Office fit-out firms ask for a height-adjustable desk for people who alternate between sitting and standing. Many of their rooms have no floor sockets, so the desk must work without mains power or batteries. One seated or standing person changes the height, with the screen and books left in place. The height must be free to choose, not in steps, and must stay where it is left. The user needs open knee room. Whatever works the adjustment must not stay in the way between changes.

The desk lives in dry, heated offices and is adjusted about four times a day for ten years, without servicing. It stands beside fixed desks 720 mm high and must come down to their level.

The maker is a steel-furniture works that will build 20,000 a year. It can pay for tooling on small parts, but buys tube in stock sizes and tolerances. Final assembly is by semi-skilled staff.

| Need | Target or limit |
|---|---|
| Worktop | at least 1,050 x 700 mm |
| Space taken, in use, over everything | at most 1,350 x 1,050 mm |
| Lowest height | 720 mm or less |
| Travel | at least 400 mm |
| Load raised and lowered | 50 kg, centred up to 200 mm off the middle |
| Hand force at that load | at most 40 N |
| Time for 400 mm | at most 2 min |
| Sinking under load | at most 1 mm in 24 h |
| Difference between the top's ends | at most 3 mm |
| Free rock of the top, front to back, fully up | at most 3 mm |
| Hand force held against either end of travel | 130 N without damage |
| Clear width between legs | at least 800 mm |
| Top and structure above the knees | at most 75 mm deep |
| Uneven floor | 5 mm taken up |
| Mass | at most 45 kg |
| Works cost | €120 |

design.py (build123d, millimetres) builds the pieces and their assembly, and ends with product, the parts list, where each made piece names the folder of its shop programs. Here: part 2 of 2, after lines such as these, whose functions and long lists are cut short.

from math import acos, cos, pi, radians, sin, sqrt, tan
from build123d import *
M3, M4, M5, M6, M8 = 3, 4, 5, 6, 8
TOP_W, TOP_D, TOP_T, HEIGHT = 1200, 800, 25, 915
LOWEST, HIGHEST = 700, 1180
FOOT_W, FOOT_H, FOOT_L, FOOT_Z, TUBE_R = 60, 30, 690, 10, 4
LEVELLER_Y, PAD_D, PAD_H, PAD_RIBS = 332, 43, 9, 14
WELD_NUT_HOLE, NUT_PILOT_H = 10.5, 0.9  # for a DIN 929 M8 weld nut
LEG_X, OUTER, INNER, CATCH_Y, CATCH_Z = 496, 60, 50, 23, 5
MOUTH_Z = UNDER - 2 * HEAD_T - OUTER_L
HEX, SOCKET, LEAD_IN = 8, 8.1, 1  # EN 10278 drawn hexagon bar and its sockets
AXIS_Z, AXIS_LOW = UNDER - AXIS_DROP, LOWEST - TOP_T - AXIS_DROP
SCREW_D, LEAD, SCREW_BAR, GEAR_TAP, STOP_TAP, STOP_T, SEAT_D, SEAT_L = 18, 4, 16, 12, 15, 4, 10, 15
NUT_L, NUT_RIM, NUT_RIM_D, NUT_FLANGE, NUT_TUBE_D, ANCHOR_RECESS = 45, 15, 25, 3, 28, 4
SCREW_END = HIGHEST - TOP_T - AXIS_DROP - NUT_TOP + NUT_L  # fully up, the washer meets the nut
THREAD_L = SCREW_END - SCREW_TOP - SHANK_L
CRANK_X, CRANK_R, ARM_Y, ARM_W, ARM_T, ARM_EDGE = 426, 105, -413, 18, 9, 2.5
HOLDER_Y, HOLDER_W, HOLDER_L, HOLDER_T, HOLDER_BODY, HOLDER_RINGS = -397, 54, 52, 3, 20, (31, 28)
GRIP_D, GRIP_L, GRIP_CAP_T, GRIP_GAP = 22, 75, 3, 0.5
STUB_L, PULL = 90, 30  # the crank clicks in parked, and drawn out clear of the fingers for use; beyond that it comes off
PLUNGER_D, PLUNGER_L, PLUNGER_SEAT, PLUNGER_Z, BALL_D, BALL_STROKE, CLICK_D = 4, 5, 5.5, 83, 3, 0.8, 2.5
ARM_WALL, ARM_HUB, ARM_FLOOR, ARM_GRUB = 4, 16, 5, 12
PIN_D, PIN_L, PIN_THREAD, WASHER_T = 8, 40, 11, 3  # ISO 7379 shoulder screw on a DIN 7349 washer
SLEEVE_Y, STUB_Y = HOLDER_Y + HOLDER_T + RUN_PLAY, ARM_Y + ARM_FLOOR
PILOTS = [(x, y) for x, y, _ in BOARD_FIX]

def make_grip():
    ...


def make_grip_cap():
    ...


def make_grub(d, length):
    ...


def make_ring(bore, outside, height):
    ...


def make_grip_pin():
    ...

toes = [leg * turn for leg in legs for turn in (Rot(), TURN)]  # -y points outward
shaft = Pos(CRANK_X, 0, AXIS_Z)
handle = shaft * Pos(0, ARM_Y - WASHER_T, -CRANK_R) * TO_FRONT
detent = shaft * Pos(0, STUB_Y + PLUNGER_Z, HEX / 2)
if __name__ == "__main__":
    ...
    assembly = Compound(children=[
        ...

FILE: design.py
        shaft * Pos(0, ARM_Y + ARM_GRUB, HEX / 2 + 5) * make_grub(M4, 5),  # Arm grub-1
        handle * Pos(0, 0, -WASHER_T) * make_ring(6.4, 17, WASHER_T),  # Grip washer-1
        handle * make_grip_pin(),  # Grip pin-1
        handle * Pos(0, 0, GRIP_GAP) * make_grip(),  # Grip-1
        handle * Pos(0, 0, GRIP_GAP + GRIP_L) * make_grip_cap(),  # Grip cap-1
    ])

    def each(name, last, first=1):
        return [f"{name}-{n}" for n in range(first, last + 1)]

    def of_leg(name, leg, count):
        return each(name, leg * count, (leg - 1) * count + 1)

    def put(names, way=None, travel=40):
        step = {"put": [names] if isinstance(names, str) else names}
        return step | {"from": way, "travel": travel} if way else step

    def thread(male, d, pitch, start, end):
        return {"threads": [{"male": male, "d": d, "pitch": pitch, "from": [0, 0, start], "to": [0, 0, end]}]}

    def made(folder, material, finish):
        return {"folder": folder, "material": material, "finish": finish}

    def bought(name, grams):
        return {"bought": name, "material": "steel", "finish": "zinc steel", "grams": grams}

    ABOVE, BELOW, LEFT, RIGHT, FRONT, BACK = [0, 0, 1], [0, 0, -1], [-1, 0, 0], [1, 0, 0], [0, -1, 0], [0, 1, 0]

    def column(n):
        """The groups of leg n, which ends as a column on its foot."""
        front, back = 2 * n - 1, 2 * n
        return [
            {"group": f"outer {n}", "steps": [put(f"Outer tube-{n}"), put(f"Leg head-{n}", ABOVE)]},
            {"group": f"inner {n}", "steps": [
                put(f"Inner tube-{n}"), put(f"Base plate-{n}", BELOW),  # the tubes are gauged after coating
                *[put(name, way) for name, way in zip(of_leg("Glide", n, 4), (FRONT, RIGHT, BACK, LEFT))]]},
            {"group": f"nut tube {n}", "steps": [put(f"Nut tube-{n}"), put(f"Anchor-{n}", BELOW)]},
            *[{"group": f"leveller {k}", "steps": [put(f"Leveller stud-{k}"), put(f"Leveller pad-{k}", BELOW)]} for k in (front, back)],
            {"group": f"foot {n}", "steps": [
                put(f"Foot-{n}"), *[put(f"Weld nut-{k}") | {"path": [[0, 0, 2], [0, y, 0]]} for k, y in ((front, -40), (back, 40))],
                put(f"Foot cap-{front}", FRONT), put(f"Foot cap-{back}", BACK),
                put(f"@leveller {front}", BELOW), put(f"@leveller {back}", BELOW)]},
            {"group": f"drive {n}", "steps": [
                put(f"Lead screw-{n}"), put(f"Spindle-{n}", ABOVE), put(f"Cross pin-{n}", RIGHT),
                put(f"Lead nut-{n}", BELOW, 350), put(f"Stop washer-{n}", BELOW), put(f"Stop screw-{n}", BELOW),
                put(f"Screw guide-{n}", BELOW), put(f"@nut tube {n}", BELOW, 350), put([f"Thrust ring-{n}", f"Thrust bearing-{n}"], ABOVE),
                put(f"Flange bush-{n}", ABOVE), put(f"Mitre gear-{n}", ABOVE), put(f"Gear washer-{n}", ABOVE), put(f"Gear screw-{n}", ABOVE),
                put(f"Mitre gear-{n + 2}", RIGHT), put(f"Flange bush-{n + 2}", RIGHT), put(f"Housing half-{front}", FRONT),
                put(f"Gear bush-{n}", BACK), put(f"Housing half-{back}", BACK),
                put(of_leg("Housing bolt", front, 2), FRONT), put(of_leg("Housing bolt", back, 2), BACK)]},
            {"group": f"column {n}", "steps": [
                put(f"@outer {n}"), put(f"@drive {n}", BELOW, 650), put(of_leg("Head screw", n, 2), ABOVE),
                put(f"@inner {n}", BELOW, 650), put(f"Mouth bush-{n}", BELOW, 300), put(f"Anchor screw-{n}", BELOW),
                put(f"@foot {n}", BELOW), put(of_leg("Foot bolt", n, 4), BELOW, 50)]},
        ]

    SILVER, S235, S355, POM = "#bfbfbf paint", "mild steel S235", "structural steel S355", "acetal (POM)"
    TRAVEL = [LOWEST - HEIGHT, HIGHEST - HEIGHT]
    SPINDLE = ("Lead screw", "Spindle", "Cross pin", "Mitre gear", "Gear washer", "Gear screw", "Stop washer", "Stop screw", "Screw guide", "Thrust ring")

    product = {
        "name": "Hand-crank sit-stand desk",
        "yearly": 20000,
        "pieces": {
            "Top": made("top", "MDF", "maple"),
            "Long band": made("long_band", "ABS", "maple"),
            "Short band": made("short_band", "ABS", "maple"),
            "Foot": made("foot", S235, SILVER),
            "Foot cap": made("foot_cap", "ABS", "#bfbfbf plastic"),
            "Leveller pad": made("leveller_pad", "PP", "#8c8c8c plastic"),
            "Inner tube": made("inner_tube", S355, SILVER),
            "Base plate": made("base_plate", S235, SILVER),
            "Glide": made("glide", POM, "white plastic"),
            "Nut tube": made("nut_tube", S235, "zinc steel") | {"set": True},
            "Anchor": made("anchor", S235, "zinc steel"),
            # The threads of lead nut and lead screw are trapezoidal, listed by size and pitch only
            "Lead nut": made("lead_nut", POM, "white plastic") | thread(False, SCREW_D, LEAD, -NUT_RIM, -NUT_L),
            "Outer tube": made("outer_tube", S355, SILVER),
            "Mouth bush": made("mouth_bush", POM, "#d8d8d8 plastic"),
            "Leg head": made("leg_head", S235, SILVER),
            "Crossbar": made("crossbar", "steel DC01", SILVER),
            "Side bracket": made("side_bracket", S235, SILVER),
            "Housing half": made("housing_half", "zinc", "zinc"),
            "Flange bush": made("flange_bush", POM, "white plastic"),
            "Screw guide": made("screw_guide", POM, "white plastic"),
            "Lead screw": made("lead_screw", "steel C45", "blackened steel") | thread(True, SCREW_D, LEAD, THREAD_L - SCREW_END, -SCREW_END),
            "Spindle": made("spindle", "bolt steel 23MnB4", "blackened steel"),
            "Mitre gear": made("mitre_gear", "alloy steel 42CrMo4", "steel"),
            "Gear bush": made("gear_bush", POM, "white plastic"),
            "Hex rod": made("hex_rod", "steel C45", "zinc steel"),
            "Crank stub": made("crank_stub", "steel C45", "zinc steel"),
            "Link tube": made("link_tube", "aluminium 6063-T6", "black anodised"),
            "Crank tube": made("crank_tube", "aluminium 6061-T6", "black anodised"),
            "Collar": made("collar", "sintered steel", "blackened steel"),
            "Crank holder": made("crank_holder", "PA6-GF30", "black plastic"),
            "Crank arm": made("crank_arm", "aluminium A380", SILVER),
            "Grip": made("grip", "PP", "#6e6a69 plastic"),
            "Grip cap": made("grip_cap", "PP", "#6e6a69 plastic"),
            # Metric screws have a DIN 267-27 locking patch, but for the levellers' studs
            "Weld nut": bought("DIN 929 weld nut M8", 6) | thread(False, 8, 1.25, -NUT_PILOT_H, 6.5),
            "Clinch nut": {"bought": "CLINCH M6"},
            "Leveller stud": {"bought": "ISO4017 M8x20"},
            "Foot bolt": {"bought": "ISO4762 M6x10"},
            "Anchor screw": {"bought": "ISO10642 M6x16"},
            "Crossbar bolt": {"bought": "ISO7380 M6x12"},
            "Bracket bolt": {"bought": "ISO4762 M6x8", "finish": "zinc steel"},
            "Board screw": {"bought": "TAPPING 4.8x19"},
            "Housing bolt": {"bought": "ISO4762 M3x25"},
            "Gearbox screw": {"bought": "ISO10642 M3x30"},
            "Head screw": {"bought": "ISO10642 M3x10"},
            "Cross pin": bought("ISO 8752 spring pin 4 x 16", 1),
            "Thrust bearing": bought("thrust ball bearing 51100, 10 x 24 x 9", 13),
            "Thrust ring": bought("thrust ball bearing 51100, 10 x 24 x 9", 7),
            "Plunger": bought("press-fit ball spring plunger 4 x 5, 6 N", 0.3),
            "Plunger ball": bought("press-fit ball spring plunger 4 x 5, 6 N", 0.1),
            "Gear washer": bought("ISO 7093 washer 4.3 x 12 x 1, 300 HV", 1),
            "Gear screw": {"bought": "ISO7380 M4x10"},  # class 10.9
            "Stop washer": bought("DIN 6340 washer 8.4 x 23 x 4", 11),
            "Stop screw": {"bought": "ISO4762 M8x16"},
            "Collar grub": {"bought": "ISO4026 M5x6"},
            "Arm grub": {"bought": "ISO4026 M4x5"},
            "Grip washer": bought("DIN 7349 washer 6.4 x 17 x 3", 5),
            "Grip pin": bought("ISO 7379 shoulder screw 8 x 40, M6", 23) | thread(True, 6, 1, 0, -PIN_THREAD),
        },

        "bodies": {
            "left foot": ["Foot-1"],
            "right foot": [*[f"{name}-2" for name in ("Foot", "Inner tube", "Base plate", "Nut tube", "Anchor", "Anchor screw", "Lead nut")],
                           *of_leg("Foot cap", 2, 2), *of_leg("Weld nut", 2, 2), *of_leg("Foot bolt", 2, 4), *of_leg("Glide", 2, 4)],
            "desk": ["Top-1", "Crossbar-1", "Crank holder-1", *each("Crossbar bolt", 8), *each("Clinch nut", 8), *each("Board screw", len(PILOTS)),
                     *[c for name in ("Long band", "Short band", "Outer tube", "Mouth bush", "Leg head", "Side bracket", "Thrust bearing") for c in each(name, 2)],
                     *[c for name in ("Bracket bolt", "Head screw") for c in each(name, 4)],
                     *each("Housing half", 6), *each("Flange bush", 6), *each("Housing bolt", 10), *each("Gearbox screw", 2)],
            "crank": ["Hex rod-3", "Crank tube-1", "Mitre gear-6", *each("Collar", 4, 3), *each("Collar grub", 4, 3)],
            "handle": ["Crank arm-1", "Crank stub-1", "Plunger-1", "Arm grub-1", "Grip washer-1", "Grip pin-1"],
            "ball": ["Plunger ball-1"],
            "grip": ["Grip-1", "Grip cap-1"],
            **{f"leveller {k}": [f"Leveller pad-{k}", f"Leveller stud-{k}"] for k in range(1, 5)},
            "link": ["Link tube-1", *each("Hex rod", 2), *each("Collar", 2), *each("Collar grub", 2), *each("Mitre gear", 5, 3), *each("Gear bush", 3)],
            "left screw": [f"{name}-1" for name in SPINDLE],
            "right screw": [f"{name}-2" for name in SPINDLE],
        },

        "joins": [
            *[[band, "Top-1", "glue"] for band in each("Long band", 2) + each("Short band", 2)],
            *[[f"{a}-{n}", f"{b}-{n}", how] for n in (1, 2) for a, b, how in (
                ("Leg head", "Outer tube", "weld"), ("Base plate", "Inner tube", "weld"), ("Anchor", "Nut tube", "weld"),  # MIG
                ("Lead nut", "Nut tube", "crimp"), ("Cross pin", "Lead screw", "press"), ("Screw guide", "Stop screw", "press"),
                ("Mouth bush", "Outer tube", "snap"))],
            *[[name, f"Inner tube-{n}", "press"] for n in (1, 2) for name in of_leg("Glide", n, 4)],
            *[[name, "Crossbar-1", "press"] for name in each("Clinch nut", 8)],
            *[[name, f"Foot-{n}", "snap"] for n in (1, 2) for name in of_leg("Foot cap", n, 2)],
            *[[name, f"Foot-{n}", "weld"] for n in (1, 2) for name in of_leg("Weld nut", n, 2)],  # projection welds
            *[[f"Leveller pad-{k}", f"Leveller stud-{k}", "overmould"] for k in range(1, 5)],
            ["Grip cap-1", "Grip-1", "snap"], ["Plunger-1", "Crank stub-1", "press"],
        ],
        "joints": [
            {"name": "lift", "type": "slide", "on": "left foot", "moves": "desk", "at": [-LEG_X, 0, MOUTH_Z], "axis": ABOVE, "range": TRAVEL,
             "holds_by": ["Lead screw-1", "Lead nut-1"]},
            {"name": "right lift", "type": "slide", "on": "desk", "moves": "right foot", "at": [LEG_X, 0, MOUTH_Z], "axis": BELOW, "range": TRAVEL,
             "holds_by": ["Lead screw-2", "Lead nut-2"]},
            {"name": "crank", "type": "hinge", "on": "desk", "moves": "crank", "at": [CRANK_X, HOLDER_Y, AXIS_Z], "axis": BACK,
             "range": [360 * mm / LEAD for mm in TRAVEL], "after": {"pull": PULL}},
            {"name": "pull", "type": "slide", "on": "crank", "moves": "handle", "at": [CRANK_X, SLEEVE_Y, AXIS_Z], "axis": FRONT,
             "range": [0, STUB_L], "comes_out": True, "holds_by": ["Plunger ball-1", "Crank tube-1"]},
            {"name": "detent", "type": "slide", "on": "handle", "moves": "ball", "at": detent.position, "axis": ABOVE, "range": [-BALL_STROKE, 0]},
            {"name": "grip", "type": "hinge", "on": "handle", "moves": "grip", "at": [CRANK_X, ARM_Y, AXIS_Z - CRANK_R], "axis": BACK},
            {"name": "link", "type": "hinge", "on": "desk", "moves": "link", "at": [0, 0, AXIS_Z], "axis": RIGHT},
            {"name": "left screw", "type": "hinge", "on": "desk", "moves": "left screw", "at": [-LEG_X, 0, AXIS_Z], "axis": ABOVE},
            {"name": "right screw", "type": "hinge", "on": "desk", "moves": "right screw", "at": [LEG_X, 0, AXIS_Z], "axis": ABOVE},
            # 8 mm of levelling with the nut full; beyond 12 turns the stud comes out
            *[{"name": f"leveller {k}", "type": "screw", "on": "left foot" if k < 3 else "right foot", "moves": f"leveller {k}",
               "at": (toe * Pos(0, -LEVELLER_Y, FOOT_Z)).position,
               "axis": BELOW, "pitch": 1.25, "range": [0, 13 * 360], "comes_out": True} for k, toe in enumerate(toes, 1)],
        ],
        "couples": [
            {"follows": "link", "drive": "crank", "ratio": 1, "between": ["Mitre gear-5", "Mitre gear-6"]},
            {"follows": "left screw", "drive": "link", "ratio": 1, "between": ["Mitre gear-1", "Mitre gear-3"]},
            {"follows": "right screw", "drive": "link", "ratio": 1, "between": ["Mitre gear-2", "Mitre gear-4"]},
            {"follows": "right lift", "drive": "right screw", "ratio": LEAD / 360, "between": ["Lead nut-2", "Lead screw-2"]},
            {"follows": "lift", "drive": "left screw", "ratio": LEAD / 360, "between": ["Lead nut-1", "Lead screw-1"]},
        ],
        "followers": [{"joint": "detent", "between": ["Plunger ball-1", "Crank tube-1"], "toward": 1}],
        "stops": [
            {"joint": joint, "at": end, "between": [stop, f"Lead nut-{n}"]}
            for n, joint in enumerate(("lift", "right lift"), 1) for end, stop in zip(TRAVEL, (f"Spindle-{n}", f"Stop washer-{n}"))
        ] + [{"joint": "pull", "at": 0, "between": ["Crank arm-1", "Crank holder-1"]}],
        "order": [
            *column(1), *column(2),
            {"group": "crank gears", "steps": [
                put("Mitre gear-5"), put("Flange bush-5", RIGHT), put("Mitre gear-6", FRONT), put("Flange bush-6", FRONT), put("Housing half-5", ABOVE),
                put("Gear bush-3", BELOW), put("Housing half-6", BELOW), put(each("Housing bolt", 10, 9), BELOW)]},
            {"group": "left side", "steps": [put("@column 1"), put("Hex rod-1", RIGHT, 320), put("Collar-1", RIGHT, 80)]},
            {"group": "top", "steps": [
                put("Top-1"), put("Short band-1", LEFT), put("Short band-2", RIGHT), put("Long band-1", FRONT), put("Long band-2", BACK)]},
            {"group": "crank", "steps": [
                put("Crank arm-1"), put("Crank stub-1", BACK), put(["Plunger-1", "Plunger ball-1"], ABOVE), put("Arm grub-1", ABOVE),
                put("Grip washer-1", FRONT), put("Grip-1", FRONT), put("Grip pin-1", FRONT, 100), put("Grip cap-1", FRONT),
                put("Crank holder-1", BACK, 100), put("Crank tube-1", BACK, 100) | {"aside": {"Plunger ball-1": [0, 0, -BALL_STROKE]}},
                put("Hex rod-3", BACK, 100), put("Collar-4", BACK, 250), put("Collar grub-4", BELOW), put("Collar-3", BACK)]},
            {"group": "crossbar", "steps": [put("Crossbar-1"), put(each("Clinch nut", 4), BACK, 20), put(each("Clinch nut", 8, 5), FRONT, 20)]},
            put("@column 2"), put("@crank gears", BELOW), put(each("Gearbox screw", 2), ABOVE), put("Hex rod-2", LEFT, 320),
            put("Collar-2", LEFT, 80), put("Link tube-1", LEFT, 80), put("@crossbar", LEFT, 750), put("@left side", LEFT, 260),
            put(each("Crossbar bolt", 4), FRONT), put(each("Crossbar bolt", 8, 5), BACK), put(each("Collar grub", 2), [0, 0.5, -0.866]),
            put("Side bracket-1", LEFT), put("Side bracket-2", RIGHT), put(each("Bracket bolt", 2), LEFT), put(each("Bracket bolt", 4, 3), RIGHT),
            put("@top", ABOVE), put("@crank", FRONT, 420), put(each("Board screw", len(PILOTS)), BELOW), put("Collar grub-3", BELOW),
        ],
        "show": [{"move": {"pull": PULL}, "seconds": 0.5}, {"move": {"crank": 720}, "seconds": 1.5, "steady": True},
                 {"move": {"crank": 360 * TRAVEL[1] / LEAD}, "seconds": 2}, {"move": {"crank": 360 * TRAVEL[0] / LEAD}, "seconds": 2.5}],
        "carries": [{"on": ["Top-1"], "newtons": 600}],
        "spec": {"size": [TOP_W, None, HEIGHT], "loads": [{"joint": "crank", "newtons": 150}],
                 "work": [{"drive": "crank", "by": "hand", "out": "lift", "travel": HIGHEST - LOWEST, "newtons": 600}]},
    }
